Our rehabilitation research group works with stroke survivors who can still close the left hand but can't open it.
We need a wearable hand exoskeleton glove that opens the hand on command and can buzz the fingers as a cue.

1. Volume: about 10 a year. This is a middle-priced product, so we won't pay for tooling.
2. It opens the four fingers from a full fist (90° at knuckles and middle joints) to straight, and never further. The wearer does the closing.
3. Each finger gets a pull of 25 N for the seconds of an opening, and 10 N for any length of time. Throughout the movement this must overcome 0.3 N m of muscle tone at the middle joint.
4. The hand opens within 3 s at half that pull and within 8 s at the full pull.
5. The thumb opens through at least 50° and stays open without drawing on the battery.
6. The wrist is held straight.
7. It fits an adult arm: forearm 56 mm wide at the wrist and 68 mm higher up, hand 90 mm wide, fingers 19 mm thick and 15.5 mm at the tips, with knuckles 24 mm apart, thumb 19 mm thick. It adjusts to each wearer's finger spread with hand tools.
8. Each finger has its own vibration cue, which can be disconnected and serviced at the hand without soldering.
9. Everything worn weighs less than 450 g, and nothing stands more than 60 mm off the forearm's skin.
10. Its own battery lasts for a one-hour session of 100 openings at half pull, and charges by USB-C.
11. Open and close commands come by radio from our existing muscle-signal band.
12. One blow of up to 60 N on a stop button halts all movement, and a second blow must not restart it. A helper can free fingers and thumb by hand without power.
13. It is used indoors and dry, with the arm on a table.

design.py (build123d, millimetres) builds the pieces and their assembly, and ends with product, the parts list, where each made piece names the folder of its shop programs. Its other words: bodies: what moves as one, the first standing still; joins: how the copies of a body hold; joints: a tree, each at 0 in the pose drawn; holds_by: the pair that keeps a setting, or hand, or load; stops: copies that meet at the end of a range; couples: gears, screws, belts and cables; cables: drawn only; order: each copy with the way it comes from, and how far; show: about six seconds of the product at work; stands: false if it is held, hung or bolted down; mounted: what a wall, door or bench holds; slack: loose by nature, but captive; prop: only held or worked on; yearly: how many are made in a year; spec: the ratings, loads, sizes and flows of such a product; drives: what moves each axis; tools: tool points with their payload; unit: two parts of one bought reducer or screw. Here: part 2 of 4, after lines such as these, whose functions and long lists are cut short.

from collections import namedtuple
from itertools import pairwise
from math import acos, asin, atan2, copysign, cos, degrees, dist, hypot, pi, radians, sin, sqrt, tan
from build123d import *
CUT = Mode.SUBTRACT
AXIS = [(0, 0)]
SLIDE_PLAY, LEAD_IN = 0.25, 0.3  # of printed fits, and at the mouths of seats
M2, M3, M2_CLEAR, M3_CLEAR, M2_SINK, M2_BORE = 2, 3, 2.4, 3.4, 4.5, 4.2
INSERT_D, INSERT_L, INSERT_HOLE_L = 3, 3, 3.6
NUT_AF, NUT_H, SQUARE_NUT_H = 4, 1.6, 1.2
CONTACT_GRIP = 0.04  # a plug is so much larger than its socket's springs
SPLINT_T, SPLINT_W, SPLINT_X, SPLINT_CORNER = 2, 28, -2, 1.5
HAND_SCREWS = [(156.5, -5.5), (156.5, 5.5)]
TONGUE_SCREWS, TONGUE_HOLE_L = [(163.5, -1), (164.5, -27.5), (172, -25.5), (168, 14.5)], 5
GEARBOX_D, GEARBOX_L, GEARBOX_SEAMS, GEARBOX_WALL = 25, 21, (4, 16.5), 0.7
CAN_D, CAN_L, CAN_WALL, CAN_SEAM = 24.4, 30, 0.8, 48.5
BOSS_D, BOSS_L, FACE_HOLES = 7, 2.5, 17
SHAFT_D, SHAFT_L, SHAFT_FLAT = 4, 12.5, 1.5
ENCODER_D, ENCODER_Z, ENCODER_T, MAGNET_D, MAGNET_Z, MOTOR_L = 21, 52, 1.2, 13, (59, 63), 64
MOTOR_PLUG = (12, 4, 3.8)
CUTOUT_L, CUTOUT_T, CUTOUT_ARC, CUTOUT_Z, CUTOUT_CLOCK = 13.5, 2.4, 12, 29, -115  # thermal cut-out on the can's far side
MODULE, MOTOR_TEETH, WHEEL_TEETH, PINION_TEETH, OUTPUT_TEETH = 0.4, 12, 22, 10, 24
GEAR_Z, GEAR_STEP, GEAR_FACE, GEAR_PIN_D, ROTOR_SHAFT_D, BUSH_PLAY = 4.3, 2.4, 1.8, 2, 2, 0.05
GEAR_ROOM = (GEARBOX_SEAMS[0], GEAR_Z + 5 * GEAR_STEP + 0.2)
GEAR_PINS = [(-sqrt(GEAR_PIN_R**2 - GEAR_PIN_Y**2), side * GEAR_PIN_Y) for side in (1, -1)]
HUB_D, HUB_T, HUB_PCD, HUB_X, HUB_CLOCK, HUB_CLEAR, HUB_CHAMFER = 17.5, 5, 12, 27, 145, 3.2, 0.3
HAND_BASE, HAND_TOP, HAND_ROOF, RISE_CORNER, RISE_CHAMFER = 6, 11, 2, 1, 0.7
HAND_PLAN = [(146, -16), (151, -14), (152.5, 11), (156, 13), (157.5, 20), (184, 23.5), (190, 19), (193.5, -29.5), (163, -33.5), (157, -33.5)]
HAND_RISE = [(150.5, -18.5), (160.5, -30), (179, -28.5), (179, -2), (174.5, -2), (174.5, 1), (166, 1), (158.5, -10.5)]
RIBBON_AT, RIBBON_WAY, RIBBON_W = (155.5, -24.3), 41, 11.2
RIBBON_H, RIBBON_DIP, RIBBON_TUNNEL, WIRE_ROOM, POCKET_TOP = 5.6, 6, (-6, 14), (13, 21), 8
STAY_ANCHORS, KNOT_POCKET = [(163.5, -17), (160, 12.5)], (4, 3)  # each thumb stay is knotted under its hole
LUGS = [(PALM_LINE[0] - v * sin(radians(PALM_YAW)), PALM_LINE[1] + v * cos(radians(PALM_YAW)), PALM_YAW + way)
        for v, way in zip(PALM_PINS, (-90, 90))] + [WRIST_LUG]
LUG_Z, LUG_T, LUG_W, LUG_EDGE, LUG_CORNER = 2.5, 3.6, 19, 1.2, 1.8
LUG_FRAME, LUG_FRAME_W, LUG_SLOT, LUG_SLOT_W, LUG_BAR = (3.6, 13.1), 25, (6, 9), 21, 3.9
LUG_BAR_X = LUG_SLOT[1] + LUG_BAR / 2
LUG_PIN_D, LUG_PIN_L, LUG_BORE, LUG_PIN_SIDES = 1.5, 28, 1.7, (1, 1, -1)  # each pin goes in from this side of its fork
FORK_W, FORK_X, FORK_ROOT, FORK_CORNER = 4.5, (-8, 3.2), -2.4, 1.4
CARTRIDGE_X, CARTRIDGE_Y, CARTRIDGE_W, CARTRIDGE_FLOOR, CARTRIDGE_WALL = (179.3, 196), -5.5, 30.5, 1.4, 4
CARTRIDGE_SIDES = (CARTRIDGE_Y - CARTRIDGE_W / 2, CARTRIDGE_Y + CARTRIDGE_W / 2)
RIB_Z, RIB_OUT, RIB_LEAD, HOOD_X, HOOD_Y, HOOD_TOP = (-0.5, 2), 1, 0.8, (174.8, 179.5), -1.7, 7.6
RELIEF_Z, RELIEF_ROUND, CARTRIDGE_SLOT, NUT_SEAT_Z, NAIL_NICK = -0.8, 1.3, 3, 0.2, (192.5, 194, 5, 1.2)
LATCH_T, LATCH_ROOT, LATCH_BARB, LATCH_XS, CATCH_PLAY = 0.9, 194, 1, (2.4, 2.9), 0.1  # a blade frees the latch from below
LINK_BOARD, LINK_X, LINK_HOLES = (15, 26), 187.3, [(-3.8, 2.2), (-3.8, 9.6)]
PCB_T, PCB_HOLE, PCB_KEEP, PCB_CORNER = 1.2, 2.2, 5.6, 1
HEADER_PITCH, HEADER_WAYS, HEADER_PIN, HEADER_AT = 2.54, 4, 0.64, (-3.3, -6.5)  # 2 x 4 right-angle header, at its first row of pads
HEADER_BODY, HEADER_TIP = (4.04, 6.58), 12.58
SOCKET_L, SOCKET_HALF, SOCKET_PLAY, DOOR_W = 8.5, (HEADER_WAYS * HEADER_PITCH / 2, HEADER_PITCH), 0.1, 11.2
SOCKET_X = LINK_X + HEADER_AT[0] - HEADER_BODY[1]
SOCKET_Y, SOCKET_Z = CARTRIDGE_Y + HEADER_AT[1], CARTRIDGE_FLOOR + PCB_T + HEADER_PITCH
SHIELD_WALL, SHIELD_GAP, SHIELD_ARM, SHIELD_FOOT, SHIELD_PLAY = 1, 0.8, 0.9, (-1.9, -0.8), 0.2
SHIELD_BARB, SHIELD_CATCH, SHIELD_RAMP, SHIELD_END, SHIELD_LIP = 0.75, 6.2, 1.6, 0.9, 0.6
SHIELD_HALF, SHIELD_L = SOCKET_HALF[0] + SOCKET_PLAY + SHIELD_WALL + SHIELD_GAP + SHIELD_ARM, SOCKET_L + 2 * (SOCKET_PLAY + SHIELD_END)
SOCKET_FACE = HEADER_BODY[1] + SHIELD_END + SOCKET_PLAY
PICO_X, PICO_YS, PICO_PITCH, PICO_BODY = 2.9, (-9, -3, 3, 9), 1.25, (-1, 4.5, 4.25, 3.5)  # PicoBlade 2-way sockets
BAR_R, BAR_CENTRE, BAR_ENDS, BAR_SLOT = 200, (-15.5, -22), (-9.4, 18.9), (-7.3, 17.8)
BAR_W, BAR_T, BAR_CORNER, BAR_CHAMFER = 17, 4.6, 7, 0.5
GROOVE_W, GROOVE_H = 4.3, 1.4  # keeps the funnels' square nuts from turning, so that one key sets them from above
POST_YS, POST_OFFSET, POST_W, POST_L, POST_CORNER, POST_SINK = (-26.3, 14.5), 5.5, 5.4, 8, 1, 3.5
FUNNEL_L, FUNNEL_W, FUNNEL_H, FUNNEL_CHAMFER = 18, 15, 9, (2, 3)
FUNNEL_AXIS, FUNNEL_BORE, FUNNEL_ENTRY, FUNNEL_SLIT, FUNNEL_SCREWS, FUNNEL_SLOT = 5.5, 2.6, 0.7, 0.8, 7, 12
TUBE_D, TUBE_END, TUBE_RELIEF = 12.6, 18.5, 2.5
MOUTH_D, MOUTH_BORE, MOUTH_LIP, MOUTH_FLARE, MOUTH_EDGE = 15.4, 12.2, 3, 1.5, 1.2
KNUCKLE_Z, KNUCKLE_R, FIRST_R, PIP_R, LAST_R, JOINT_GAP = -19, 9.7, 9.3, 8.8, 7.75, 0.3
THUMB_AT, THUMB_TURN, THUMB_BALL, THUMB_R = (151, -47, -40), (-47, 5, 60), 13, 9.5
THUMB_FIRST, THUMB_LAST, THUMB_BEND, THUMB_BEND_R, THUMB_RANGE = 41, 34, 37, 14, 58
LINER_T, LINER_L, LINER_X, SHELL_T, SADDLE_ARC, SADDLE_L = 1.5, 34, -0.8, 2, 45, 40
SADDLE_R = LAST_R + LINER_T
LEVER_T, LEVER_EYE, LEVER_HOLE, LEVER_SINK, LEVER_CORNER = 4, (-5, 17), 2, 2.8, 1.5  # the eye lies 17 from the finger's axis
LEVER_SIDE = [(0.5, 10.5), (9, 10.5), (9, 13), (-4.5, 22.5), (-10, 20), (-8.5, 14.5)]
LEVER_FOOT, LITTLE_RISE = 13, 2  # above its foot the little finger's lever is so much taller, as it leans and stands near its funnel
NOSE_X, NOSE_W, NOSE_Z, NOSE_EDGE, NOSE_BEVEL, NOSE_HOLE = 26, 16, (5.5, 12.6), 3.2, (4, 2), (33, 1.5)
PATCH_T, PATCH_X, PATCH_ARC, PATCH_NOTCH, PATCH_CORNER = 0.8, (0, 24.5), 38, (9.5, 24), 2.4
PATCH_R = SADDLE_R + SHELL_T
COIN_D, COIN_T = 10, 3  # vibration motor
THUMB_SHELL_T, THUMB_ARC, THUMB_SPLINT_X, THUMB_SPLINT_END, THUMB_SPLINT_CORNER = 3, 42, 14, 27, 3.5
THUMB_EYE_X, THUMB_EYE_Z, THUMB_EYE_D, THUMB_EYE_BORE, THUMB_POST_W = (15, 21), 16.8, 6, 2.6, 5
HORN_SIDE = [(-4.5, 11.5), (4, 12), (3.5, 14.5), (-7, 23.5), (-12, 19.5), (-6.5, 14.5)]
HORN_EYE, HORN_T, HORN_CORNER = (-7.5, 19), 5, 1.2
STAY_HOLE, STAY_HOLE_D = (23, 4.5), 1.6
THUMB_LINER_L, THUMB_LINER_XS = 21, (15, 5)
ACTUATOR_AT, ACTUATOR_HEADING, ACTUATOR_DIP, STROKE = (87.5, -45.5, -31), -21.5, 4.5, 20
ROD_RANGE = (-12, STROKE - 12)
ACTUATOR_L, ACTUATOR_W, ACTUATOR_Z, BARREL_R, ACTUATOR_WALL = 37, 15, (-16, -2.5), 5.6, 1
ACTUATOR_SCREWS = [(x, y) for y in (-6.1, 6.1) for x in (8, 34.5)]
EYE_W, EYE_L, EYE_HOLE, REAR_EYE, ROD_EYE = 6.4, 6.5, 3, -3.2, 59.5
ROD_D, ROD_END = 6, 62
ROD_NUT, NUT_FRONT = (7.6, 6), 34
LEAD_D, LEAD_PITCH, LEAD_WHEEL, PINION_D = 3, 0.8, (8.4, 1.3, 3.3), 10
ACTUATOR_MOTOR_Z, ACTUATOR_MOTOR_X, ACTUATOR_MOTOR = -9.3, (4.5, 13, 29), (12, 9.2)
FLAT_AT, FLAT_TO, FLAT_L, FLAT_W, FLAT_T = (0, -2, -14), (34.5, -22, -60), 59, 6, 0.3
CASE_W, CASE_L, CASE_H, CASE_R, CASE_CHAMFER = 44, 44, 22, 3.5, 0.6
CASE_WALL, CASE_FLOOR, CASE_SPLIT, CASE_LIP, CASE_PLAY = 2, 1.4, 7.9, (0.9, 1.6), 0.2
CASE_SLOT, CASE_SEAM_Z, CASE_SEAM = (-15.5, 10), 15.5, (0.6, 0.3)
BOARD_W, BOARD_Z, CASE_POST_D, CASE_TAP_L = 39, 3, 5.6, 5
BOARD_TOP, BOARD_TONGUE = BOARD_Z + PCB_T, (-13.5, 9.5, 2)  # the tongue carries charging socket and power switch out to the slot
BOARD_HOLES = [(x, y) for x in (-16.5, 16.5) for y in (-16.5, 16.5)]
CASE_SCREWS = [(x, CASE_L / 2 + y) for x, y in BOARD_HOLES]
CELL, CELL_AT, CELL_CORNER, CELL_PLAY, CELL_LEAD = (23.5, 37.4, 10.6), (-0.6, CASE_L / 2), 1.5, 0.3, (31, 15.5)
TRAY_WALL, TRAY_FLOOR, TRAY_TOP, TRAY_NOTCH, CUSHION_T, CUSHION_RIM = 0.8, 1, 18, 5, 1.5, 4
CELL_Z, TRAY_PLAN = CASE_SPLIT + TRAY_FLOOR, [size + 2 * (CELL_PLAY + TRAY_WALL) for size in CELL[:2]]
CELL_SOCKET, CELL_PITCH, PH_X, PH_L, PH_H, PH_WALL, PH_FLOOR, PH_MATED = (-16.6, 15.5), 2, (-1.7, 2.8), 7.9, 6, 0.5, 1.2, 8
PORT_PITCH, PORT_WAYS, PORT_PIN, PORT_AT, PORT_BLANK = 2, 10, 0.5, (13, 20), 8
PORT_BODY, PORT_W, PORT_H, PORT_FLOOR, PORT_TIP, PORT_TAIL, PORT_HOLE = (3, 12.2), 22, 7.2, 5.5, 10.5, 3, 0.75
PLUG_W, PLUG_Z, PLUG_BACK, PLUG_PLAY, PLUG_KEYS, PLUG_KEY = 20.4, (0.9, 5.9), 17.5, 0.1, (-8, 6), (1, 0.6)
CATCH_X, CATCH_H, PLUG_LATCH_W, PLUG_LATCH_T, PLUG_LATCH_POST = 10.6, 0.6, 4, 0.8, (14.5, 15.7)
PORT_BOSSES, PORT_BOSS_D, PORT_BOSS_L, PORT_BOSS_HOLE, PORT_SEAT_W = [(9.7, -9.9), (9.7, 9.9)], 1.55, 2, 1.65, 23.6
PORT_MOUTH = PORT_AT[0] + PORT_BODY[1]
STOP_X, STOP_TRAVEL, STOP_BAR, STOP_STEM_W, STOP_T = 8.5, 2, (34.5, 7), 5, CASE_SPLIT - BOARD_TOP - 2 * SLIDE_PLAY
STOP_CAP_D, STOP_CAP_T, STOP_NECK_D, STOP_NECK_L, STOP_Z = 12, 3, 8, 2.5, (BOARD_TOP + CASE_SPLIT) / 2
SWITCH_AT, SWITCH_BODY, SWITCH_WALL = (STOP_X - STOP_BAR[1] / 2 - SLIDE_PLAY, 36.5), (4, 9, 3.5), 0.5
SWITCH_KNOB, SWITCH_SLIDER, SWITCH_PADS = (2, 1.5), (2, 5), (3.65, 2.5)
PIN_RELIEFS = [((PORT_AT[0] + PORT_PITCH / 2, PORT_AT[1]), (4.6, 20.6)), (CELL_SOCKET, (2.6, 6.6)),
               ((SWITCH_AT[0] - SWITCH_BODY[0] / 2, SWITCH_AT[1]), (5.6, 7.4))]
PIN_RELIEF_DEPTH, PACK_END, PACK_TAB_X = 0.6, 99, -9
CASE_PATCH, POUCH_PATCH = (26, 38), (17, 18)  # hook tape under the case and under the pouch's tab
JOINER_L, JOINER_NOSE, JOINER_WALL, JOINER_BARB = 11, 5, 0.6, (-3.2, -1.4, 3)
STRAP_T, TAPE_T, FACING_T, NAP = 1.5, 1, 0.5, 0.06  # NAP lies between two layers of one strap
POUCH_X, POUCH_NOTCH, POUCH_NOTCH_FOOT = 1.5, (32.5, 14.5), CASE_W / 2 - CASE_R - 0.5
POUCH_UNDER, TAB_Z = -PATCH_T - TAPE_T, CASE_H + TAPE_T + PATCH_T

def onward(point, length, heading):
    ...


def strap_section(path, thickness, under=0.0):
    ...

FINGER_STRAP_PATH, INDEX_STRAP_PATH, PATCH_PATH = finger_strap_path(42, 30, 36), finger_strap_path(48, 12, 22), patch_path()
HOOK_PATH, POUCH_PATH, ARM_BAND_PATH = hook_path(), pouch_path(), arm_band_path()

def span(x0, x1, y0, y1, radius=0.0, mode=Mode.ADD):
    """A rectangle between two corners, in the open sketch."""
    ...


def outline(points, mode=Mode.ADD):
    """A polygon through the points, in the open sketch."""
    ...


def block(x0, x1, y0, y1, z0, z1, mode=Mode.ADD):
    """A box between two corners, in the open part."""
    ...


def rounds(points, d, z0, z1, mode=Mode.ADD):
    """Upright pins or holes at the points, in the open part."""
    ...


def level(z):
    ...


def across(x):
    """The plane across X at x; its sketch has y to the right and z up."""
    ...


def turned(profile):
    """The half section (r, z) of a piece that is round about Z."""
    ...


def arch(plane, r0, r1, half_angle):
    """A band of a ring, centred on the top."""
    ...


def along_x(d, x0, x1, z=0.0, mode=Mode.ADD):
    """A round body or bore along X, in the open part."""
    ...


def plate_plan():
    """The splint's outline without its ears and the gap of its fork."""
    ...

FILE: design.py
# ======================================================================== Gearmotor (bought)
# z runs from the gearbox's face to the encoder


def gear(teeth, z0, z1):
    """Spur teeth, the first along +x."""
    pitch, points = MODULE * teeth / 2, []
    base = pitch * cos(radians(20))
    involute = lambda r: tan(acos(min(base / r, 1))) - acos(min(base / r, 1))
    flank = [(r, pi / 2 / teeth - 0.04 / pitch + involute(pitch) - involute(r)) for r in (pitch - 1.1 * MODULE, pitch, pitch + 0.8 * MODULE)]
    for k in range(teeth):
        for r, a in [(r, -a) for r, a in flank] + flank[::-1]:
            points.append((r * cos(2 * pi * k / teeth + a), r * sin(2 * pi * k / teeth + a)))
    with BuildSketch(level(z0)) as plan:
        outline(points)
    return dict(to_extrude=plan.sketch, amount=z1 - z0)


def seam_groove(d, z):
    """The fine V where two parts of a round housing meet, in the open part."""
    revolve(turned([(d / 2 - 0.15, z), (d / 2 + 0.1, z - 0.25), (d / 2 + 0.1, z + 0.25)]), mode=CUT)


def make_gearbox():
    with BuildPart() as box:
        rounds(AXIS, GEARBOX_D, 0, GEARBOX_L)
        chamfer(box.edges().filter_by(GeomType.CIRCLE), 0.3)
        for z in GEARBOX_SEAMS:
            seam_groove(GEARBOX_D, z)
        rounds(AXIS, BOSS_D, -BOSS_L, 0)
        rounds(AXIS, GEARBOX_D - 2 * GEARBOX_WALL, *GEAR_ROOM, CUT)
        rounds(GEAR_PINS, GEAR_PIN_D, *GEAR_ROOM)
        rounds(AXIS, SHAFT_D + BUSH_PLAY, -BOSS_L, GEAR_ROOM[0], CUT)
        rounds(AXIS, 6.2, GEAR_ROOM[1], GEARBOX_L, CUT)
        rounds([(0, -FACE_HOLES / 2), (0, FACE_HOLES / 2)], M3, 0, GEAR_ROOM[0], CUT)
    return box.part


def make_output_shaft():
    with BuildPart() as shaft:
        rounds(AXIS, SHAFT_D, -SHAFT_L, GEAR_Z)
        block(SHAFT_FLAT, SHAFT_D, -SHAFT_D, SHAFT_D, -SHAFT_L, -BOSS_L - 2, CUT)
        extrude(**gear(OUTPUT_TEETH, GEAR_Z, GEAR_Z + GEAR_FACE))
    return shaft.part


def make_cluster_gear():
    with BuildPart() as cluster:
        extrude(**gear(PINION_TEETH, 0, GEAR_STEP))
        extrude(**gear(WHEEL_TEETH, GEAR_STEP, GEAR_STEP + GEAR_FACE))
        rounds(AXIS, GEAR_PIN_D + BUSH_PLAY, 0, GEAR_STEP + GEAR_FACE, CUT)
    return cluster.part


def make_motor_can():
    end, inner = GEARBOX_L + CAN_L, CAN_D - 2 * CAN_WALL
    with BuildPart() as can:
        rounds(AXIS, CAN_D, GEARBOX_L, end)
        fillet(can.edges().filter_by(GeomType.CIRCLE), 0.6)
        seam_groove(CAN_D, CAN_SEAM)
        rounds(AXIS, inner - 6, GEARBOX_L + 1.5, end - 2.5, CUT)
        rounds(AXIS, inner, end - 8, end - 2.5, CUT)  # brush room behind the magnets
        rounds(AXIS, 8, end, ENCODER_Z)
        rounds(AXIS, ROTOR_SHAFT_D + BUSH_PLAY, GEARBOX_L, ENCODER_Z, CUT)
        with Locations(Rot(0, 0, 135), Rot(0, 0, 315)):  # staked dents that hold the magnets
            block(CAN_D / 2 - 0.5, CAN_D, -1.6, 1.6, GEARBOX_L + 2.2, GEARBOX_L + 3.6, CUT)
    return can.part


def make_rotor():
    pinion_z, end = GEAR_Z + 4 * GEAR_STEP, GEARBOX_L + CAN_L
    with BuildPart() as rotor:
        extrude(**gear(MOTOR_TEETH, pinion_z, pinion_z + 4))
        rounds(AXIS, ROTOR_SHAFT_D, pinion_z, MOTOR_L)
        with BuildSketch(level(GEARBOX_L + 4)):  # three wound poles
            Circle(8)
            with PolarLocations(7, 3):
                Rectangle(6, 1.5, mode=CUT)
        extrude(amount=16)
        rounds(AXIS, 5, GEARBOX_L + 1.7, end - 2.7)  # commutator and spacers
    return rotor.part


def make_encoder_board():
    with BuildPart() as board:
        rounds(AXIS, ENCODER_D, ENCODER_Z, ENCODER_Z + ENCODER_T)
        rounds(AXIS, 4, ENCODER_Z, ENCODER_Z + ENCODER_T, CUT)
        with Locations(Rot(0, 0, 225), Rot(0, 0, 315)):  # two Hall sensors
            block(MAGNET_D / 2 + 0.6, MAGNET_D / 2 + 2.1, -2, 2, ENCODER_Z + ENCODER_T, MAGNET_Z[1] - 0.5)
    return board.part


def make_encoder_plug():
    (width, high, deep), foot, face = MOTOR_PLUG, MAGNET_D / 2 + 0.5, ENCODER_Z + ENCODER_T
    with BuildPart() as plug:
        block(-width / 2, width / 2, foot, foot + high + 1, face, face + deep)
        block(1 - width / 2, width / 2 - 1, foot + high, ENCODER_D, face + 0.8, face + deep - 0.8, CUT)
    return plug.part


def make_cutout():
    """A bimetal switch with its bed of heat-conducting glue"""
    with BuildPart() as cutout:
        extrude(arch(Plane.XY, CAN_D / 2, CAN_D / 2 + CUTOUT_T, CUTOUT_ARC), amount=CUTOUT_L, dir=(0, 0, 1))
    return cutout.part


def gear_train():
    """Centre, z and clocking of the four cluster gears from the output back, and the clocking of the rotor."""
    driven, teeth, clock, stages = (0, 0), OUTPUT_TEETH, HUB_CLOCK, []
    for k, centre in enumerate([GEAR_PINS[0], GEAR_PINS[1]] * 2 + [(0, 0)]):
        way, own = degrees(atan2(centre[1] - driven[1], centre[0] - driven[0])), PINION_TEETH if k < 4 else MOTOR_TEETH
        clock = way + 180 + 180 / own - teeth / own * (clock - way)
        stages.append(Pos(*centre, GEAR_Z + k * GEAR_STEP if k < 4 else 0) * Rot(0, 0, clock % 360))
        driven, teeth = centre, WHEEL_TEETH
    return stages


# ======================================================================== Hand piece, crossbar and funnels


def on_bar(y, out=0.0):
    """The point of the crossbar's slot at y, or so far in front of it, and the heading of the radius there."""
    a = asin((y - BAR_CENTRE[1]) / BAR_R)
    return BAR_CENTRE[0] + (BAR_R + out) * cos(a), BAR_CENTRE[1] + (BAR_R + out) * sin(a), degrees(a)


POSTS = [on_bar(y, side * POST_OFFSET) for y in POST_YS for side in (-1, 1)]
POST_HOLES = [post[:2] for post in POSTS]
TUNNEL_MOUTH = Pos(*RIBBON_AT, HAND_TOP - HAND_ROOF) * Rot(0, 0, RIBBON_WAY) * Rot(0, RIBBON_DIP, 0)


def make_hand_piece():
    lug_places = [Pos(x, y) * Rot(0, 0, heading) for x, y, heading in LUGS]
    gap, (near, far), play = LUG_W / 2 + SLIDE_PLAY, CARTRIDGE_SIDES, SLIDE_PLAY
    under, front = -SPLINT_T, CARTRIDGE_X[1] + POST_L
    with BuildPart() as hand:
        with BuildSketch(level(under)):
            outline(HAND_PLAN)
            with Locations(*lug_places):  # a fork for each strap lug
                span(FORK_X[0], FORK_ROOT, -gap - FORK_W, gap + FORK_W)
                for side in (-1, 1):
                    span(*FORK_X, side * gap, side * (gap + FORK_W), FORK_CORNER)
            with Locations(*lug_places):
                span(FORK_ROOT, LUG_W, -gap, gap, mode=CUT)
        extrude(amount=HAND_BASE - under)
        with BuildSketch(level(HAND_BASE)) as rise:
            outline(HAND_RISE)
            fillet(rise.vertices(), RISE_CORNER)
        extrude(amount=HAND_TOP - HAND_BASE)
        chamfer(hand.faces().sort_by(Axis.Z)[-1].edges(), RISE_CHAMFER)
        with BuildSketch(level(LUG_Z)):  # posts for the crossbar
            with Locations(*[Pos(x, y) * Rot(0, 0, heading) for x, y, heading in POSTS]):
                RectangleRounded(POST_W, POST_L, POST_CORNER)
        extrude(amount=HAND_TOP - LUG_Z)
        rounds(POST_HOLES, M2_CLEAR, under, HAND_TOP, CUT)
        rounds(POST_HOLES, M2_BORE, under, under + POST_SINK, CUT)
        with BuildSketch(level(under)):  # the splint's fork lies in this recess
            add(plate_plan())
            offset(amount=play)
        extrude(amount=SPLINT_T, mode=CUT)
        rounds(HAND_SCREWS, M2_CLEAR, 0, HAND_TOP, CUT)
        rounds(TONGUE_SCREWS, INSERT_D, 0, TONGUE_HOLE_L, CUT)
        # slot and grooves of the cartridge
        block(CARTRIDGE_X[0] - play, front, near - play, far + play, under, HAND_TOP, CUT)
        block(HOOD_X[0] - play, front, HOOD_Y - play, far + play, under, HAND_TOP, CUT)
        block(CARTRIDGE_X[0] - play, front, near - RIB_OUT - play, far + RIB_OUT + play, RIB_Z[0] - play, RIB_Z[1] + play, CUT)
        block(CARTRIDGE_X[0] + RIB_LEAD, CARTRIDGE_X[0] + LATCH_XS[1] + CATCH_PLAY, near - RIB_OUT - LATCH_BARB - play, near,
              under, RIB_Z[1] + play, CUT)  # the latch's notch
        # pocket of the shield, whose two barbs a blade reaches from the slot; the header's doorway; the ribbon's way in
        for half, floor, end in ((SHIELD_HALF + SHIELD_PLAY, under, SOCKET_X + SHIELD_PLAY),
                                 (SHIELD_HALF + SHIELD_BARB + SHIELD_PLAY, SHIELD_CATCH - CATCH_PLAY, CARTRIDGE_X[0])):
            block(SOCKET_X - SHIELD_L - SHIELD_PLAY, end, SOCKET_Y - half, SOCKET_Y + half, floor, POCKET_TOP, CUT)
        block(SOCKET_X, CARTRIDGE_X[0], SOCKET_Y - DOOR_W / 2, SOCKET_Y + DOOR_W / 2, under, POCKET_TOP, CUT)
        with Locations(Pos(*RIBBON_AT) * Rot(0, 0, RIBBON_WAY)):
            block(*WIRE_ROOM, -RIBBON_W / 2, RIBBON_W / 2, under, POCKET_TOP, CUT)
        with Locations(TUNNEL_MOUTH):
            block(*RIBBON_TUNNEL, -RIBBON_W / 2, RIBBON_W / 2, -RIBBON_H, 0, CUT)
        rounds(STAY_ANCHORS, STAY_HOLE_D, KNOT_POCKET[1], HAND_TOP, CUT)
        rounds(STAY_ANCHORS[1:], KNOT_POCKET[0], 0, KNOT_POCKET[1], CUT)
        with Locations(*[place * Pos(0, 0, LUG_Z) * Rot(90, 0, 0) for place in lug_places]):
            Cylinder(LUG_PIN_D / 2, LUG_PIN_L + 3, mode=CUT)
    return hand.part


def make_lug():
    """Pivots on a pin at its origin; the band goes round the bar at its far end."""
    with BuildPart() as lug:
        with BuildSketch(Plane.XZ):
            span(-LUG_T / 2, LUG_SLOT[0], -LUG_T / 2, LUG_T / 2, LUG_EDGE)
            Circle(LUG_BORE / 2, mode=CUT)
        extrude(amount=LUG_W / 2, both=True)
        with BuildSketch(level(-LUG_T / 2)):
            span(*LUG_FRAME, -LUG_FRAME_W / 2, LUG_FRAME_W / 2, LUG_CORNER)
            span(LUG_SLOT[0], LUG_FRAME[1], -LUG_SLOT_W / 2, LUG_SLOT_W / 2, mode=CUT)
        extrude(amount=LUG_T)
        with BuildSketch(Plane.XZ):
            with Locations((LUG_BAR_X, 0)):
                Circle(LUG_BAR / 2)
                Rectangle(2 * LUG_BAR, LUG_T, mode=Mode.INTERSECT)
        extrude(amount=LUG_SLOT_W / 2 + LEAD_IN, both=True)
    return lug.part


def make_shield():
    """An open trough with a lip at each end of the socket, and two arms that snap up into the hand piece"""
    y, floor = SOCKET_HALF[0] + SOCKET_PLAY, SOCKET_Z - SOCKET_HALF[1]
    foot, top = SHIELD_FOOT[0], SHIELD_CATCH + SHIELD_RAMP
    arm = [(SHIELD_HALF - SHIELD_ARM, foot), (SHIELD_HALF, foot), (SHIELD_HALF, SHIELD_CATCH), (SHIELD_HALF + SHIELD_BARB, SHIELD_CATCH),
           (SHIELD_HALF, top), (SHIELD_HALF - SHIELD_ARM, top)]
    with BuildPart() as shield:
        with BuildSketch():
            span(-y - SHIELD_WALL, y + SHIELD_WALL, foot, top)
            span(-SHIELD_HALF, SHIELD_HALF, *SHIELD_FOOT)
            for side in (-1, 1):
                outline((side * u, v) for u, v in arm)
            span(SHIELD_LIP - y, y - SHIELD_LIP, floor + SHIELD_LIP, top, mode=CUT)
        extrude(amount=SHIELD_L)
        block(-y, y, floor, top, SHIELD_END, SHIELD_L - SHIELD_END, CUT)
    return shield.part


def header_pins(ways, pitch):
    """(y, z) of a right-angle header's pins above its board."""
    return [((k - (ways - 1) / 2) * pitch, (row + 0.5) * pitch) for k in range(ways) for row in (0, 1)]


def make_hub_header():
    """A two-row right-angle header on z = 0; its first row of pads lies on x = 0 and its pins point to +x."""
    half = HEADER_PIN / 2
    with BuildPart() as header:
        block(*HEADER_BODY, -SOCKET_HALF[0], SOCKET_HALF[0], 0, 2 * HEADER_PITCH)
        for y, z in header_pins(HEADER_WAYS, HEADER_PITCH):
            foot = 0 if z > HEADER_PITCH else HEADER_PITCH
            block(foot - half, HEADER_TIP, y - half, y + half, z - half, z + half)
            block(foot - half, foot + half, y - half, y + half, 0, z)
    return header.part


def make_hub_socket():
    """Eight-way socket, in the frame of the header that enters it."""
    with BuildPart() as socket:
        block(SOCKET_FACE, SOCKET_FACE + SOCKET_L, -SOCKET_HALF[0], SOCKET_HALF[0], 0, 2 * HEADER_PITCH)
        with BuildSketch(across(SOCKET_FACE)):
            with Locations(*header_pins(HEADER_WAYS, HEADER_PITCH)):
                Rectangle(HEADER_PIN - CONTACT_GRIP, HEADER_PIN - CONTACT_GRIP)
        extrude(amount=HEADER_TIP - SOCKET_FACE + 0.5, mode=CUT)
    return socket.part


def make_cartridge():
    """The tray that carries the connector board into the hand piece"""
    (x0, x1), (near, far), under = CARTRIDGE_X, CARTRIDGE_SIDES, -SPLINT_T
    holes, half = [(LINK_X + x, CARTRIDGE_Y + y) for x, y in LINK_HOLES], LINK_BOARD[1] / 2 + SLIDE_PLAY
    with BuildPart() as tray:
        block(x0, x1, near, far, under, CARTRIDGE_WALL)
        with BuildSketch(level(RIB_Z[0])) as ribs:
            span(x0, x1, near - RIB_OUT, far + RIB_OUT)
            chamfer(ribs.vertices().group_by(Axis.X)[0], RIB_LEAD)
            rib, tip = near - RIB_OUT, near - RIB_OUT - LATCH_BARB
            outline([(x0 + RIB_LEAD, rib), (x0 + LATCH_XS[0], tip), (x0 + LATCH_XS[1], tip), (x0 + LATCH_XS[1], rib)])
        extrude(amount=RIB_Z[1] - RIB_Z[0])
        block(x0, x1, CARTRIDGE_Y - half, CARTRIDGE_Y + half, CARTRIDGE_FLOOR, CARTRIDGE_WALL, CUT)
        block(x0, LATCH_ROOT, near + LATCH_T, CARTRIDGE_Y - half, under, CARTRIDGE_WALL, CUT)  # frees the near wall as the latch's spring
        block(*NAIL_NICK[:2], CARTRIDGE_Y - NAIL_NICK[2], CARTRIDGE_Y + NAIL_NICK[2], under, under + NAIL_NICK[3], CUT)
        block(*HOOD_X, HOOD_Y, far, under, HOOD_TOP)
        with BuildSketch(level(RELIEF_Z)):  # reliefs for the solder joints
            with Locations((LINK_X + HEADER_AT[0] - HEADER_PITCH / 2, SOCKET_Y)):
                Rectangle(HEADER_PITCH + 2 * RELIEF_ROUND, (HEADER_WAYS - 1) * HEADER_PITCH + 2 * RELIEF_ROUND)
            with Locations((LINK_X + PICO_X, CARTRIDGE_Y)):
                Rectangle(2 * RELIEF_ROUND, PICO_YS[-1] - PICO_YS[0] + PICO_PITCH + 2 * RELIEF_ROUND)
        extrude(amount=CARTRIDGE_FLOOR - RELIEF_Z, mode=CUT)
        with BuildSketch(level(under)):
            with Locations(*holes):
                SlotOverall(CARTRIDGE_SLOT, M2_CLEAR)
        extrude(amount=CARTRIDGE_FLOOR - under, mode=CUT)
        with BuildSketch(level(under)):
            with Locations(*holes):
                RegularPolygon((NUT_AF + SLIDE_PLAY) / 2, 6, major_radius=False)
        extrude(amount=NUT_SEAT_Z - under, mode=CUT)
    return tray.part


def connector_plan():
    with BuildSketch() as plan:
        RectangleRounded(*LINK_BOARD, PCB_CORNER)
    return plan.sketch


def make_connector_board():
    with BuildPart() as board:
        extrude(connector_plan(), amount=PCB_T)
        rounds(LINK_HOLES, PCB_HOLE, 0, PCB_T, CUT)
    return board.part


def make_motor_socket():
    rear, front, width, high = PICO_BODY
    with BuildPart() as socket:
        block(rear, front, -width / 2, width / 2, 0, high)
        block(0.8, front, *(side * (width - 1 - CONTACT_GRIP) / 2 for side in (-1, 1)), 0.4, high - 0.4, CUT)
    return socket.part


def make_motor_plug():
    _, front, width, high = PICO_BODY
    with BuildPart() as plug:
        block(0.8, front + 0.6, -width / 2 + 0.5, width / 2 - 0.5, 0.4, high - 0.4)
        block(front, front + 0.6, -width / 2, width / 2, 0.4, high - 0.4)
    return plug.part


def make_crossbar():
    with BuildLine() as track:
        CenterArc(BAR_CENTRE, BAR_R, BAR_SLOT[0], BAR_SLOT[1] - BAR_SLOT[0])
    with BuildPart() as bar:
        with BuildSketch() as plan:
            with Locations(BAR_CENTRE):
                Circle(BAR_R + BAR_W / 2)
                Circle(BAR_R - BAR_W / 2, mode=CUT)
                outline([(0, 0), *(onward((0, 0), 2 * BAR_R, radians(a)) for a in BAR_ENDS)], Mode.INTERSECT)
            fillet([v for v in plan.vertices() if abs(v.Y - BAR_CENTRE[1]) > 1], BAR_CORNER)
            SlotArc(track.edge(), M2_CLEAR, mode=CUT)
        extrude(amount=BAR_T)
        chamfer(bar.faces().sort_by(Axis.Z)[-1].outer_wire().edges(), BAR_CHAMFER)
        with BuildSketch():
            SlotArc(track.edge(), GROOVE_W)
        extrude(amount=GROOVE_H, mode=CUT)
        rounds(POST_HOLES, INSERT_D, 0, INSERT_HOLE_L, CUT)  # for M2 heat-set inserts
    return bar.part


def funnel(side):
    """The cord runs along x. The sunk screw is the pivot; the cap screw in the slot locks the heading."""
    half, front, (cy, cz) = FUNNEL_W / 2, FUNNEL_L / 2, FUNNEL_CHAMFER
    with BuildPart() as guide:
        with BuildSketch(across(-front)):
            outline([(-half, 0), (half, 0), (half, FUNNEL_H - cz), (half - cy / 2, FUNNEL_H), (cy - half, FUNNEL_H),
                     (-half, FUNNEL_H - cz)])
        extrude(amount=FUNNEL_L)
        along = Axis((0, 0, FUNNEL_AXIS), (1, 0, 0))
        with BuildSketch(level(FUNNEL_AXIS)) as tube:
            outline([(front, 0), (front, TUBE_D / 2), (TUBE_END - MOUTH_LIP - MOUTH_FLARE, TUBE_D / 2), (TUBE_END - MOUTH_LIP, MOUTH_D / 2),
                     (TUBE_END, MOUTH_D / 2), (TUBE_END, 0)])
            fillet(tube.vertices().group_by(Axis.Y)[-1], MOUTH_EDGE)
        revolve(axis=along)
        with BuildSketch(level(FUNNEL_AXIS)):  # bore and bell
            with BuildLine():
                mouth, r = (TUBE_END, MOUTH_BORE / 2), FUNNEL_BORE / 2
                Polyline(mouth, (TUBE_END, 0), (-front, 0), (-front, r + FUNNEL_ENTRY), (FUNNEL_ENTRY - front, r), (front, r))
                TangentArc((front, r), mouth, tangent=(1, 0))
            make_face()
        revolve(axis=along, mode=CUT)
        block(front, front + TUBE_RELIEF, -half, half, -TUBE_D, 0, CUT)  # clears the crossbar's edge
        block(-front, TUBE_END, -FUNNEL_SLIT / 2, FUNNEL_SLIT / 2, FUNNEL_AXIS, 2 * FUNNEL_H, CUT)
        with Locations((0, FUNNEL_SCREWS / 2, FUNNEL_H)):
            CounterSinkHole(M2_CLEAR / 2, M2_SINK / 2, FUNNEL_H, 90)
        with BuildSketch():
            with Locations((0, -FUNNEL_SCREWS / 2)):
                SlotOverall(FUNNEL_SLOT, M2_CLEAR)
        extrude(amount=FUNNEL_H, mode=CUT)
        if side < 0:
            mirror(about=Plane.XZ, mode=Mode.REPLACE)
    return guide.part


def make_funnel():
    return funnel(1)


def make_ring_funnel():
    return funnel(-1)


# ======================================================================== Fingertip pieces and thumb splint


def fingertip_piece(rise):
    """A saddle over the last two bones, x = 0 at its rear edge on the finger's axis, with the cord's lever leaning back."""
    with BuildPart() as piece:
        extrude(arch(across(0), SADDLE_R, SADDLE_R + SHELL_T, SADDLE_ARC), amount=NOSE_HOLE[0])
        with BuildSketch(across(NOSE_X)) as nose:
            span(-NOSE_W / 2, NOSE_W / 2, *NOSE_Z)
            fillet(nose.vertices().group_by(Axis.Y)[-1], NOSE_EDGE)
            Circle(SADDLE_R, mode=CUT)
        extrude(amount=SADDLE_L - NOSE_X)
        with BuildSketch(Plane.XZ):
            outline([(SADDLE_L - NOSE_BEVEL[0], NOSE_Z[1]), (SADDLE_L, NOSE_Z[1]), (SADDLE_L, NOSE_Z[1] - NOSE_BEVEL[1])])
        extrude(amount=NOSE_W, both=True, mode=CUT)
        with BuildSketch(Plane.XZ) as lever:
            outline((x, z + rise * (z > LEVER_FOOT)) for x, z in LEVER_SIDE)
            fillet(lever.vertices().sort_by(Axis.Y)[-2:], LEVER_CORNER)
        extrude(amount=LEVER_T / 2, both=True)
        with Locations(*[Pos(LEVER_EYE[0], side * LEVER_T / 2, LEVER_EYE[1] + rise) * Rot(-90 * side, 0, 0) for side in (-1, 1)]):
            CounterSinkHole(LEVER_HOLE / 2, LEVER_SINK / 2, LEVER_T, 90)
        rounds([(NOSE_HOLE[0], 0)], NOSE_HOLE[1], 0, NOSE_Z[1], CUT)
    return piece.part


def make_fingertip_piece():
    return fingertip_piece(0)


def make_little_fingertip_piece():
    return fingertip_piece(LITTLE_RISE)


def curved(r, thickness, half_angle, length):
    """A sheet laid over the top of a digit, from x = 0."""
    with BuildPart() as sheet:
        extrude(arch(across(0), r, r + thickness, half_angle), amount=length)
    return sheet.part


def make_finger_liner():
    return curved(LAST_R, LINER_T, SADDLE_ARC, LINER_L)


def make_thumb_liner():
    return curved(THUMB_R, LINER_T, THUMB_ARC, THUMB_LINER_L)


def make_hook_patch():
    """Hook tape on the saddle, in the frame of a strap: forked round the lever, and with a wing down each side under the strap."""
    with BuildPart() as patch:
        extrude(arch(level(PATCH_X[0]), PATCH_R, PATCH_R + PATCH_T, PATCH_ARC), amount=PATCH_NOTCH[0] - PATCH_X[0], dir=(0, 0, 1))
        extrude(arch(level(PATCH_X[0]), SADDLE_R, 2 * PATCH_R, PATCH_NOTCH[1] / 2), amount=PATCH_X[1], dir=(0, 0, 1), mode=CUT)
        fillet([e for e in patch.edges().group_by(Axis.Z)[0] if e.geom_type == GeomType.LINE], PATCH_CORNER)
        extrude(level(PATCH_NOTCH[0]) * strap_section(PATCH_PATH, PATCH_T), amount=PATCH_X[1] - PATCH_NOTCH[0], dir=(0, 0, 1))
    return patch.part


def thumb_line(start, end):
    """The thumb's axis in XZ, from so far along its first bone to so far along its last."""
    tip = (THUMB_FIRST + end * cos(radians(THUMB_BEND)), -end * sin(radians(THUMB_BEND)))
    with BuildLine(Plane.XZ) as line:
        FilletPolyline((start, 0), (THUMB_FIRST, 0), tip, radius=THUMB_BEND_R)
    return line.wire()


THUMB_TIP = Pos(THUMB_FIRST, 0, 0) * Rot(0, THUMB_BEND, 0)

def make_thumb_splint():
    r = THUMB_R + LINER_T
    with BuildPart() as splint:
        sweep(arch(across(THUMB_SPLINT_X), r, r + THUMB_SHELL_T, THUMB_ARC), path=thumb_line(THUMB_SPLINT_X, THUMB_SPLINT_END))
        corners = splint.edges().filter_by(GeomType.LINE).filter_by(lambda e: abs(e.length - THUMB_SHELL_T) < 0.01).sort_by(Axis.X)
        fillet(corners[:2] + corners[-2:], THUMB_SPLINT_CORNER)
        with BuildSketch(across(THUMB_EYE_X[0])):  # the cord's eye on its post
            span(-THUMB_POST_W / 2, THUMB_POST_W / 2, r + THUMB_SHELL_T / 2, THUMB_EYE_Z)
            with Locations((0, THUMB_EYE_Z)):
                Circle(THUMB_EYE_D / 2)
                Circle(THUMB_EYE_BORE / 2, mode=CUT)
        extrude(amount=THUMB_EYE_X[1] - THUMB_EYE_X[0])
        with BuildSketch(Plane(THUMB_TIP * Plane.XZ.location)) as horn:
            outline(HORN_SIDE)
            fillet(horn.vertices().sort_by(Axis.Y)[-2:], HORN_CORNER)
            with Locations(HORN_EYE):
                Circle(LEVER_HOLE / 2, mode=CUT)
        extrude(amount=HORN_T / 2, both=True)
        rounds([STAY_HOLE], STAY_HOLE_D, THUMB_R, r + THUMB_SHELL_T, CUT)
    return splint.part


def make_coin_motor():
    with BuildPart() as motor:
        rounds(AXIS, COIN_D, 0, COIN_T)
        fillet(motor.edges().sort_by(Axis.Z)[-1], 0.6)
        block(-COIN_D / 2 - 2, 0, -1.8, 1.8, 0, 1)
    return motor.part


# ======================================================================== Thumb actuator (bought)
# x runs along the rod from the body's rear face


def eye_hole(x):
    with Locations(Pos(x, 0, 0) * Rot(90, 0, 0)):
        Cylinder(EYE_HOLE / 2, 2 * EYE_W, mode=CUT)


def make_actuator_case():
    half, wall = ACTUATOR_W / 2, ACTUATOR_WALL
    with BuildPart() as case:
        with BuildSketch(across(0)) as section:
            span(-BARREL_R, BARREL_R, ACTUATOR_Z[1] - 1, BARREL_R)
            chamfer(section.vertices().group_by(Axis.Y)[-1], 2.8)
            span(-half, half, *ACTUATOR_Z, 1)
        extrude(amount=ACTUATOR_L)
        chamfer(case.faces().filter_by(Axis.X).edges(), 0.4)
        with BuildSketch(Plane.XZ):
            span(-EYE_L, 1, -EYE_W / 2, EYE_W / 2, 1)
        extrude(amount=EYE_W / 2, both=True)
        eye_hole(REAR_EYE)
        rounds(ACTUATOR_SCREWS, 2.8, ACTUATOR_Z[1], BARREL_R, CUT)
        block(0, ACTUATOR_L, -0.15, 0.15, BARREL_R - 0.2, BARREL_R, CUT)  # seam of the case
        block(wall, ACTUATOR_L - wall, wall - half, half - wall, ACTUATOR_Z[0] + wall, ACTUATOR_Z[1] - 1.5, CUT)
        along_x(LEAD_WHEEL[0] + 0.6, wall, LEAD_WHEEL[2] + 0.3, mode=CUT)
        block(NUT_FRONT - ROD_NUT[1] - STROKE, NUT_FRONT, *(s * (ROD_NUT[0] / 2 + 0.1) for s in (-1, 1, -1.2, 1)), CUT)
        along_x(LEAD_D + BUSH_PLAY, wall, NUT_FRONT, mode=CUT)
        along_x(ROD_D + 0.1, NUT_FRONT, ACTUATOR_L, mode=CUT)
    return case.part


def make_actuator_screw_head():
    with BuildPart() as head:
        rounds(AXIS, 2.4, 0, 0.8)
        block(-0.8, 0.8, -0.2, 0.2, 0.4, 0.8, CUT)
    return head.part


def make_actuator_rod():
    front = NUT_FRONT + ROD_RANGE[0]
    with BuildPart() as rod:
        block(front - ROD_NUT[1], front, *(s * ROD_NUT[0] / 2 for s in (-1, 1, -1, 1)))
        along_x(ROD_D, front, ROD_END - 1)
        with BuildSketch(Plane.XZ):
            span(ROD_END - EYE_L + 1.6, ROD_END, -EYE_W / 2, EYE_W / 2, 1)
        extrude(amount=EYE_W / 2, both=True)
        eye_hole(ROD_EYE)
        along_x(LEAD_D + BUSH_PLAY, front - ROD_NUT[1], front + STROKE + 0.5, mode=CUT)
    return rod.part


def make_lead_screw():
    with BuildPart() as screw:
        along_x(LEAD_D, LEAD_WHEEL[1], NUT_FRONT - 0.5)
        along_x(*LEAD_WHEEL)
    return screw.part


def make_actuator_pinion():
    with BuildPart() as pinion:
        along_x(PINION_D, *LEAD_WHEEL[1:], ACTUATOR_MOTOR_Z)
        along_x(ROTOR_SHAFT_D, LEAD_WHEEL[1], ACTUATOR_MOTOR_X[1] - 2, ACTUATOR_MOTOR_Z)
    return pinion.part


def make_actuator_motor():
    (rear, middle, front), (d, flats) = ACTUATOR_MOTOR_X, ACTUATOR_MOTOR
    with BuildPart() as motor:
        block(rear, middle, -d / 2, d / 2, ACTUATOR_Z[0] + ACTUATOR_WALL, ACTUATOR_MOTOR_Z + flats / 2)  # spur gearbox
        with BuildSketch(across(middle)):
            with Locations((0, ACTUATOR_MOTOR_Z)):
                Circle(d / 2)
                Rectangle(d, flats, mode=Mode.INTERSECT)
        extrude(amount=front - middle)
        along_x(ROTOR_SHAFT_D + BUSH_PLAY, rear, middle - 1, ACTUATOR_MOTOR_Z, CUT)
    return motor.part


def make_actuator_track():
    """The potentiometer's strip, under the nut."""
    with BuildPart() as track:
        block(NUT_FRONT - ROD_NUT[1] - STROKE, NUT_FRONT, -ROD_NUT[0] / 2 - 0.1, ROD_NUT[0] / 2 + 0.1, -4.5, -ROD_NUT[0] / 2 - 0.1)
    return track.part


def make_flat_cable():
    with BuildPart() as cable:
        block(0, FLAT_L, -FLAT_W / 2, FLAT_W / 2, -FLAT_T / 2, FLAT_T / 2)
    return cable.part


# ======================================================================== Arm pack
# x runs across, y from the slotted end toward the elbow, z outward


def case_section(y, wall, floor):
    with BuildSketch(Plane.XZ.offset(-y)) as section:
        span(wall - CASE_W / 2, CASE_W / 2 - wall, floor, CASE_H - floor, CASE_R - wall)
    return section.sketch


def case_shell():
    """Both halves in one, with the slot for charging socket and power switch, the header's window and the stop button's notch."""
    window, stem = PORT_W / 2 + CASE_PLAY, STOP_STEM_W / 2 + SLIDE_PLAY
    with BuildPart() as shell:
        extrude(case_section(0, 0, 0), amount=CASE_L, dir=(0, 1, 0))
        chamfer(shell.faces().filter_by(Axis.Y).edges(), CASE_CHAMFER)
        extrude(case_section(CASE_WALL, CASE_WALL, CASE_FLOOR), amount=CASE_L - 2 * CASE_WALL, dir=(0, 1, 0), mode=CUT)
        block(*CASE_SLOT, 0, CASE_WALL, CASE_FLOOR, CASE_SPLIT, CUT)
        block(PORT_AT[0], CASE_W, PORT_AT[1] - window, PORT_AT[1] + window, BOARD_TOP, BOARD_TOP + PORT_H + PLUG_PLAY, CUT)
        block(STOP_X - stem, STOP_X + stem, CASE_L - CASE_WALL, CASE_L, BOARD_TOP, CASE_SPLIT, CUT)
    return shell.part


def lip_room(play):
    """The plan of the step by which the lid is located; it stops short of the slot, the window and the stop button's notch."""
    half, seat, stem = CASE_W / 2 - CASE_WALL + CASE_LIP[0] + play, PORT_SEAT_W / 2 + LEAD_IN - play, STOP_STEM_W / 2 + SLIDE_PLAY - play
    with BuildSketch(level(CASE_SPLIT)) as plan:
        span(-half, half, CASE_WALL + CASE_LIP[1] - play, CASE_L / 2 + half)
        span(0, CASE_W, PORT_AT[1] - seat, PORT_AT[1] + seat, mode=CUT)
        span(STOP_X - stem, STOP_X + stem, CASE_L / 2, CASE_L, mode=CUT)
    return plan.sketch


def make_case():
    seat = [PORT_AT[1] + side * (PORT_SEAT_W / 2 + LEAD_IN) for side in (-1, 1)]
    with BuildPart() as lower:
        block(-CASE_W, CASE_W, -CASE_L, 2 * CASE_L, -CASE_H, CASE_SPLIT)
        extrude(lip_room(0), amount=CASE_LIP[1])
    with BuildPart() as case:
        add(case_shell())
        add(lower.part, mode=Mode.INTERSECT)
        block(CASE_W / 2 - CASE_R, PORT_MOUTH, *seat, 0, BOARD_Z)  # the sill
        block(PORT_AT[0], CASE_W, *seat, BOARD_Z, CASE_H, CUT)
        with Locations(PORT_AT):
            rounds(PORT_BOSSES, M2_CLEAR, CASE_FLOOR, BOARD_Z, CUT)
        for place, size in PIN_RELIEFS:
            with Locations((*place, CASE_FLOOR)):
                Box(*size, 2 * PIN_RELIEF_DEPTH, mode=CUT)
        rounds(CASE_SCREWS, CASE_POST_D, CASE_FLOOR / 2, BOARD_Z)
        with Locations(*[Pos(x, y, 0) * Rot(180, 0, 0) for x, y in CASE_SCREWS]):
            CounterSinkHole(M2_CLEAR / 2, M2_SINK / 2, BOARD_Z, 90)
    return case.part


def make_case_lid():
    with BuildPart() as lid:
        add(case_shell())
        block(-CASE_W, CASE_W, -CASE_L, 2 * CASE_L, -CASE_H, CASE_SPLIT, CUT)
        extrude(lip_room(CASE_PLAY), amount=CASE_LIP[1] + CASE_PLAY, mode=CUT)
        with BuildSketch(level(CASE_SEAM_Z)):  # the fine groove round the lid
            span(-CASE_W, CASE_W, -CASE_L, 2 * CASE_L)
            span(CASE_SEAM[1] - CASE_W / 2, CASE_W / 2 - CASE_SEAM[1], CASE_SEAM[1], CASE_L - CASE_SEAM[1], CASE_CHAMFER + CASE_SEAM[1], CUT)
        extrude(amount=CASE_SEAM[0], mode=CUT)
        rounds(CASE_SCREWS, CASE_POST_D, CELL_Z, CASE_H - CASE_FLOOR / 2)
        rounds(CASE_SCREWS, INSERT_D, CELL_Z, CELL_Z + CASE_TAP_L, CUT)
    return lid.part


def make_cell_tray():
    """Stands on the board by four feet, which the case's screws pass; its floor is the roof of the stop button's way"""
    guide = STOP_X + STOP_BAR[1] / 2 + SLIDE_PLAY
    with BuildPart() as tray:
        with BuildSketch(level(CASE_SPLIT)):
            with Locations(CELL_AT):
                RectangleRounded(*TRAY_PLAN, CELL_CORNER + CELL_PLAY + TRAY_WALL)
        extrude(amount=TRAY_TOP - CASE_SPLIT)
        with BuildSketch(level(CELL_Z)):
            with Locations(CELL_AT):
                RectangleRounded(*(size + 2 * CELL_PLAY for size in CELL[:2]), CELL_CORNER + CELL_PLAY)
        extrude(amount=TRAY_TOP - CELL_Z, mode=CUT)
        for x, y in CASE_SCREWS:
            block(0, x, y - CASE_POST_D / 2, y + CASE_POST_D / 2, CASE_SPLIT, CELL_Z)
        rounds(CASE_SCREWS, CASE_POST_D, BOARD_TOP, CELL_Z)
        x, y = CASE_SCREWS[-1]
        block(guide, x, y - CASE_POST_D / 2, y + CASE_POST_D / 2, BOARD_TOP, CASE_SPLIT)  # this foot guides the stop button
        rounds(CASE_SCREWS, M2_CLEAR, BOARD_TOP, CELL_Z, CUT)
        block(-CASE_W, 0, CELL_LEAD[0] - TRAY_NOTCH / 2, CELL_LEAD[0] + TRAY_NOTCH / 2, CELL_LEAD[1] - TRAY_NOTCH / 2, TRAY_TOP, CUT)
    return tray.part


def cushion_plan():
    with BuildSketch() as plan:
        RectangleRounded(*CELL[:2], CELL_CORNER)
        RectangleRounded(*(size - 2 * CUSHION_RIM for size in CELL[:2]), CELL_CORNER, mode=CUT)
    return plan.sketch


def make_cell_cushion():
    with BuildPart() as cushion:
        extrude(cushion_plan(), amount=CUSHION_T)
    return cushion.part


def controller_plan():
    left, right, reach = BOARD_TONGUE
    with BuildSketch() as plan:
        Rectangle(BOARD_W, BOARD_W)
        span(left, right, -BOARD_W / 2 - reach, 0)
        span(0, PORT_MOUTH, *(PORT_AT[1] - CASE_L / 2 + side * PORT_SEAT_W / 2 for side in (-1, 1)))
        fillet(plan.vertices(), 0.8 * PCB_CORNER)
    return plan.sketch


def port_pins():
    """(x of the tail, y, z) of the harness header's pins by number; one is left out, and the plug is blind there."""
    pins = [(row * PORT_PITCH, (k - (PORT_WAYS - 1) / 2) * PORT_PITCH, sum(PLUG_Z) / 2 + (0.5 - row) * PORT_PITCH)
            for k in range(PORT_WAYS) for row in (0, 1)]
    return {number: pin for number, pin in enumerate(pins, 1) if number != PORT_BLANK}


def make_controller_board():
    with BuildPart() as board:
        extrude(controller_plan(), amount=PCB_T)
        rounds(BOARD_HOLES, PCB_HOLE, 0, PCB_T, CUT)
        with Locations((PORT_AT[0], PORT_AT[1] - CASE_L / 2)):
            rounds([pin[:2] for pin in port_pins().values()], PORT_HOLE, 0, PCB_T, CUT)
            rounds(PORT_BOSSES, PORT_BOSS_HOLE, 0, PCB_T, CUT)
    return board.part


def make_cell():
    with BuildPart() as cell:
        with BuildSketch():
            RectangleRounded(*CELL[:2], CELL_CORNER)
        extrude(amount=CELL[2])
    return cell.part


def ph_block(inset, z0, z1, mode=Mode.ADD):
    """The cell connector's plan, so much smaller all round, in the open part."""
    block(PH_X[0] + inset, PH_X[1] - inset, inset - PH_L / 2, PH_L / 2 - inset, z0, z1, mode)


def make_cell_socket():
    with BuildPart() as socket:
        ph_block(0, 0, PH_H)
        ph_block(PH_WALL + CONTACT_GRIP / 2, PH_FLOOR, PH_H, CUT)
    return socket.part


def make_cell_plug():
    with BuildPart() as plug:
        ph_block(PH_WALL, PH_FLOOR, PH_H)
        ph_block(0, PH_H, PH_MATED)
    return plug.part


def make_harness_header():
    """Shrouded. The grooves for the plug's two keys lie in its roof only, and the latch's catch on top."""
    (rear, mouth), half, room, key = PORT_BODY, PORT_PIN / 2, PLUG_W / 2 + PLUG_PLAY, PLUG_KEY[0] / 2 + PLUG_PLAY
    with BuildPart() as header:
        block(rear, mouth, -PORT_W / 2, PORT_W / 2, 0, PORT_H)
        block(PORT_FLOOR, mouth, -room, room, PLUG_Z[0] - PLUG_PLAY, PLUG_Z[1] + PLUG_PLAY, CUT)
        for y in PLUG_KEYS:
            block(PORT_FLOOR, mouth, y - key, y + key, PLUG_Z[1], PLUG_Z[1] + PLUG_KEY[1] + PLUG_PLAY, CUT)
        with BuildSketch(Plane.XZ):
            outline([(CATCH_X, PORT_H), (mouth, PORT_H), (CATCH_X, PORT_H + CATCH_H)])
        extrude(amount=PLUG_LATCH_W / 2, both=True)
        rounds(PORT_BOSSES, PORT_BOSS_D, -PORT_BOSS_L, 0)
        for x, y, z in port_pins().values():
            block(x - half, PORT_TIP, y - half, y + half, z - half, z + half)
            rounds([(x, y)], 0.9 * PORT_PIN, -PORT_TAIL, z)
    return header.part


def make_harness_plug():
    """In the frame of its header. Turned over, its keys butt on the shroud before any contact touches."""
    mouth, (post, heel), under = PORT_BODY[1], PLUG_LATCH_POST, PORT_H + CATCH_H + PLUG_PLAY
    barb, top = CATCH_X - PLUG_PLAY, under + PLUG_LATCH_T
    with BuildPart() as plug:
        block(PORT_FLOOR, mouth, -PLUG_W / 2, PLUG_W / 2, *PLUG_Z)
        block(mouth, PLUG_BACK, -PORT_W / 2, PORT_W / 2, 0, PORT_H)
        for y in PLUG_KEYS:
            block(PORT_FLOOR, mouth, y - PLUG_KEY[0] / 2, y + PLUG_KEY[0] / 2, PLUG_Z[1], PLUG_Z[1] + PLUG_KEY[1])
        with BuildSketch(Plane.XZ):  # the latch rocks on its post when its tail is pressed
            outline([(barb - 1, top), (barb - 1, under), (barb - 0.3, PORT_H + PLUG_PLAY), (barb, PORT_H + PLUG_PLAY), (barb, under),
                     (post, under), (post, PORT_H), (heel, PORT_H), (heel, under), (PLUG_BACK + 1, under), (PLUG_BACK + 1, top)])
        extrude(amount=PLUG_LATCH_W / 2, both=True)
        with BuildSketch(across(PORT_FLOOR)):
            with Locations(*[(y, z) for _, y, z in port_pins().values()]):
                Rectangle(PORT_PIN - CONTACT_GRIP, PORT_PIN - CONTACT_GRIP)
        extrude(amount=PORT_TIP - PORT_FLOOR + 0.3, mode=CUT)
    return plug.part


def make_stop_switch():
    """Its face lies on x = 0."""
    (deep, length, high), (_, knob), (width, slider), play = SWITCH_BODY, SWITCH_KNOB, SWITCH_SLIDER, PLUG_PLAY / 2
    way, gate = (slider + STOP_TRAVEL) / 2, (knob + STOP_TRAVEL) / 2 + play
    with BuildPart() as switch:
        block(-deep, 0, -length / 2, length / 2, 0, high)
        block(-SWITCH_WALL - width - 2 * play, -SWITCH_WALL, -way, way, SWITCH_WALL, high - SWITCH_WALL, CUT)
        block(-SWITCH_WALL, 0, -gate, gate, (high - knob) / 2 - play, (high + knob) / 2 + play, CUT)
    return switch.part


def make_stop_slider():
    """In the frame of its switch, at the end where the drives run."""
    high, (reach, knob), (width, slider), play, y = SWITCH_BODY[2], SWITCH_KNOB, SWITCH_SLIDER, PLUG_PLAY / 2, STOP_TRAVEL / 2
    with BuildPart() as part:
        block(-SWITCH_WALL - width - play, -SWITCH_WALL - play, y - slider / 2, y + slider / 2, SWITCH_WALL + play, high - SWITCH_WALL - play)
        block(-SWITCH_WALL - play, reach, y - knob / 2, y + knob / 2, (high - knob) / 2, (high + knob) / 2)
    return part.part


def make_stop_button():
    """Pulled out, its bar's shoulders lie on the case's inside; struck, its neck lands on the outside. A notch takes the switch's knob
    with play at both ends, so that neither a blow nor a pull reaches the switch, and the neck leaves a grip behind the cap"""
    (end, width), neck, knob = STOP_BAR, CASE_L + STOP_TRAVEL, SWITCH_AT[1] + STOP_TRAVEL / 2
    notch = SWITCH_KNOB[1] / 2 + SLIDE_PLAY
    with BuildPart() as button:
        with BuildSketch() as head:
            span(0, STOP_CAP_D / 2, neck + STOP_NECK_L, neck + STOP_NECK_L + STOP_CAP_T)
            fillet(head.vertices().group_by(Axis.X)[-1].sort_by(Axis.Y)[-1], STOP_CAP_T / 2)
            span(0, STOP_NECK_D / 2, neck, neck + STOP_NECK_L)
        revolve(axis=Axis.Y)
        with BuildSketch():
            span(-STOP_STEM_W / 2, STOP_STEM_W / 2, end, neck)
            span(-width / 2, width / 2, end, CASE_L - CASE_WALL)
            span(-width, SWITCH_KNOB[0] - width / 2, knob - notch, knob + notch, mode=CUT)
        extrude(amount=STOP_T / 2, both=True)
    return button.part


def make_pouch():
    with BuildPart() as pouch:
        extrude(strap_section(POUCH_PATH, TAPE_T), amount=CASE_L - POUCH_X, dir=(0, 0, 1))
        block(POUCH_NOTCH_FOOT, CASE_W, POUCH_UNDER, POUCH_NOTCH[1], CASE_L - POUCH_NOTCH[0], CASE_L, CUT)  # notch for sill and plug
    return pouch.part


def hook_tape(size):
    with BuildPart() as tape:
        with BuildSketch():
            Rectangle(*size)
        extrude(amount=PATCH_T)
    return tape.part


def make_case_patch():
    return hook_tape(CASE_PATCH)


def make_pouch_patch():
    return hook_tape(POUCH_PATCH)


def joiner_nose(kind):
    """Half the width of an in-line plug, and the heights of its underside and top above the strap."""
    foot = JOINER_WALL + PLUG_PLAY
    return kind.ways * kind.pitch / 2, foot, foot + kind.rows * kind.pitch


def joiner_pins(kind):
    """(y, z) of an in-line connector's contacts."""
    half, foot, _ = joiner_nose(kind)
    return [((k + 0.5) * kind.pitch - half, foot + (row + 0.5) * kind.pitch) for k in range(kind.ways) for row in range(kind.rows)]


def joiner_plug(kind):
    """With a key at one edge of its top, and a barb."""
    (half, foot, top), (back, front, width) = joiner_nose(kind), JOINER_BARB
    with BuildPart() as plug:
        block(-JOINER_L, 0, -half, half, foot, top)
        block(-JOINER_NOSE, 0, half - 2 * PLUG_KEY[0], half - PLUG_KEY[0], top, top + PLUG_KEY[1])
        with BuildSketch(Plane.XZ):
            outline([(back, top), (front, top), (back, top + CATCH_H)])
        extrude(amount=width / 2, both=True)
        with BuildSketch(across(0)):
            with Locations(*joiner_pins(kind)):
                Rectangle(PORT_PIN - CONTACT_GRIP, PORT_PIN - CONTACT_GRIP)
        extrude(amount=-JOINER_NOSE, mode=CUT)
    return plug.part


def joiner_socket(kind):
    """A shroud round the pins, with a slot for the plug's key and a window for its barb."""
    (half, foot, top), (back, front, width), play = joiner_nose(kind), JOINER_BARB, PLUG_PLAY
    with BuildPart() as socket:
        block(-JOINER_NOSE, JOINER_L, -half - foot, half + foot, 0, top + foot)
        block(-JOINER_NOSE, 0, -half - play, half + play, foot - play, top + play, CUT)
        block(-JOINER_NOSE, 0, half - 2 * PLUG_KEY[0] - play, half - PLUG_KEY[0] + play, top, top + foot, CUT)
        block(back - play, front + play, -width / 2 - play, width / 2 + play, top, top + foot, CUT)
        with BuildSketch(across(0)):
            with Locations(*joiner_pins(kind)):
                Rectangle(PORT_PIN, PORT_PIN)
        extrude(amount=1 - JOINER_NOSE)
    return socket.part


def sleeve(width, high, length):
    """Heat-shrink or tape round a bundle of wires, along x."""
    with BuildPart() as wrap:
        with BuildSketch(across(0)):
            SlotOverall(width, high)
            SlotOverall(width - 0.8, high - 0.8, mode=CUT)
        extrude(amount=length / 2, both=True)
    return wrap.part
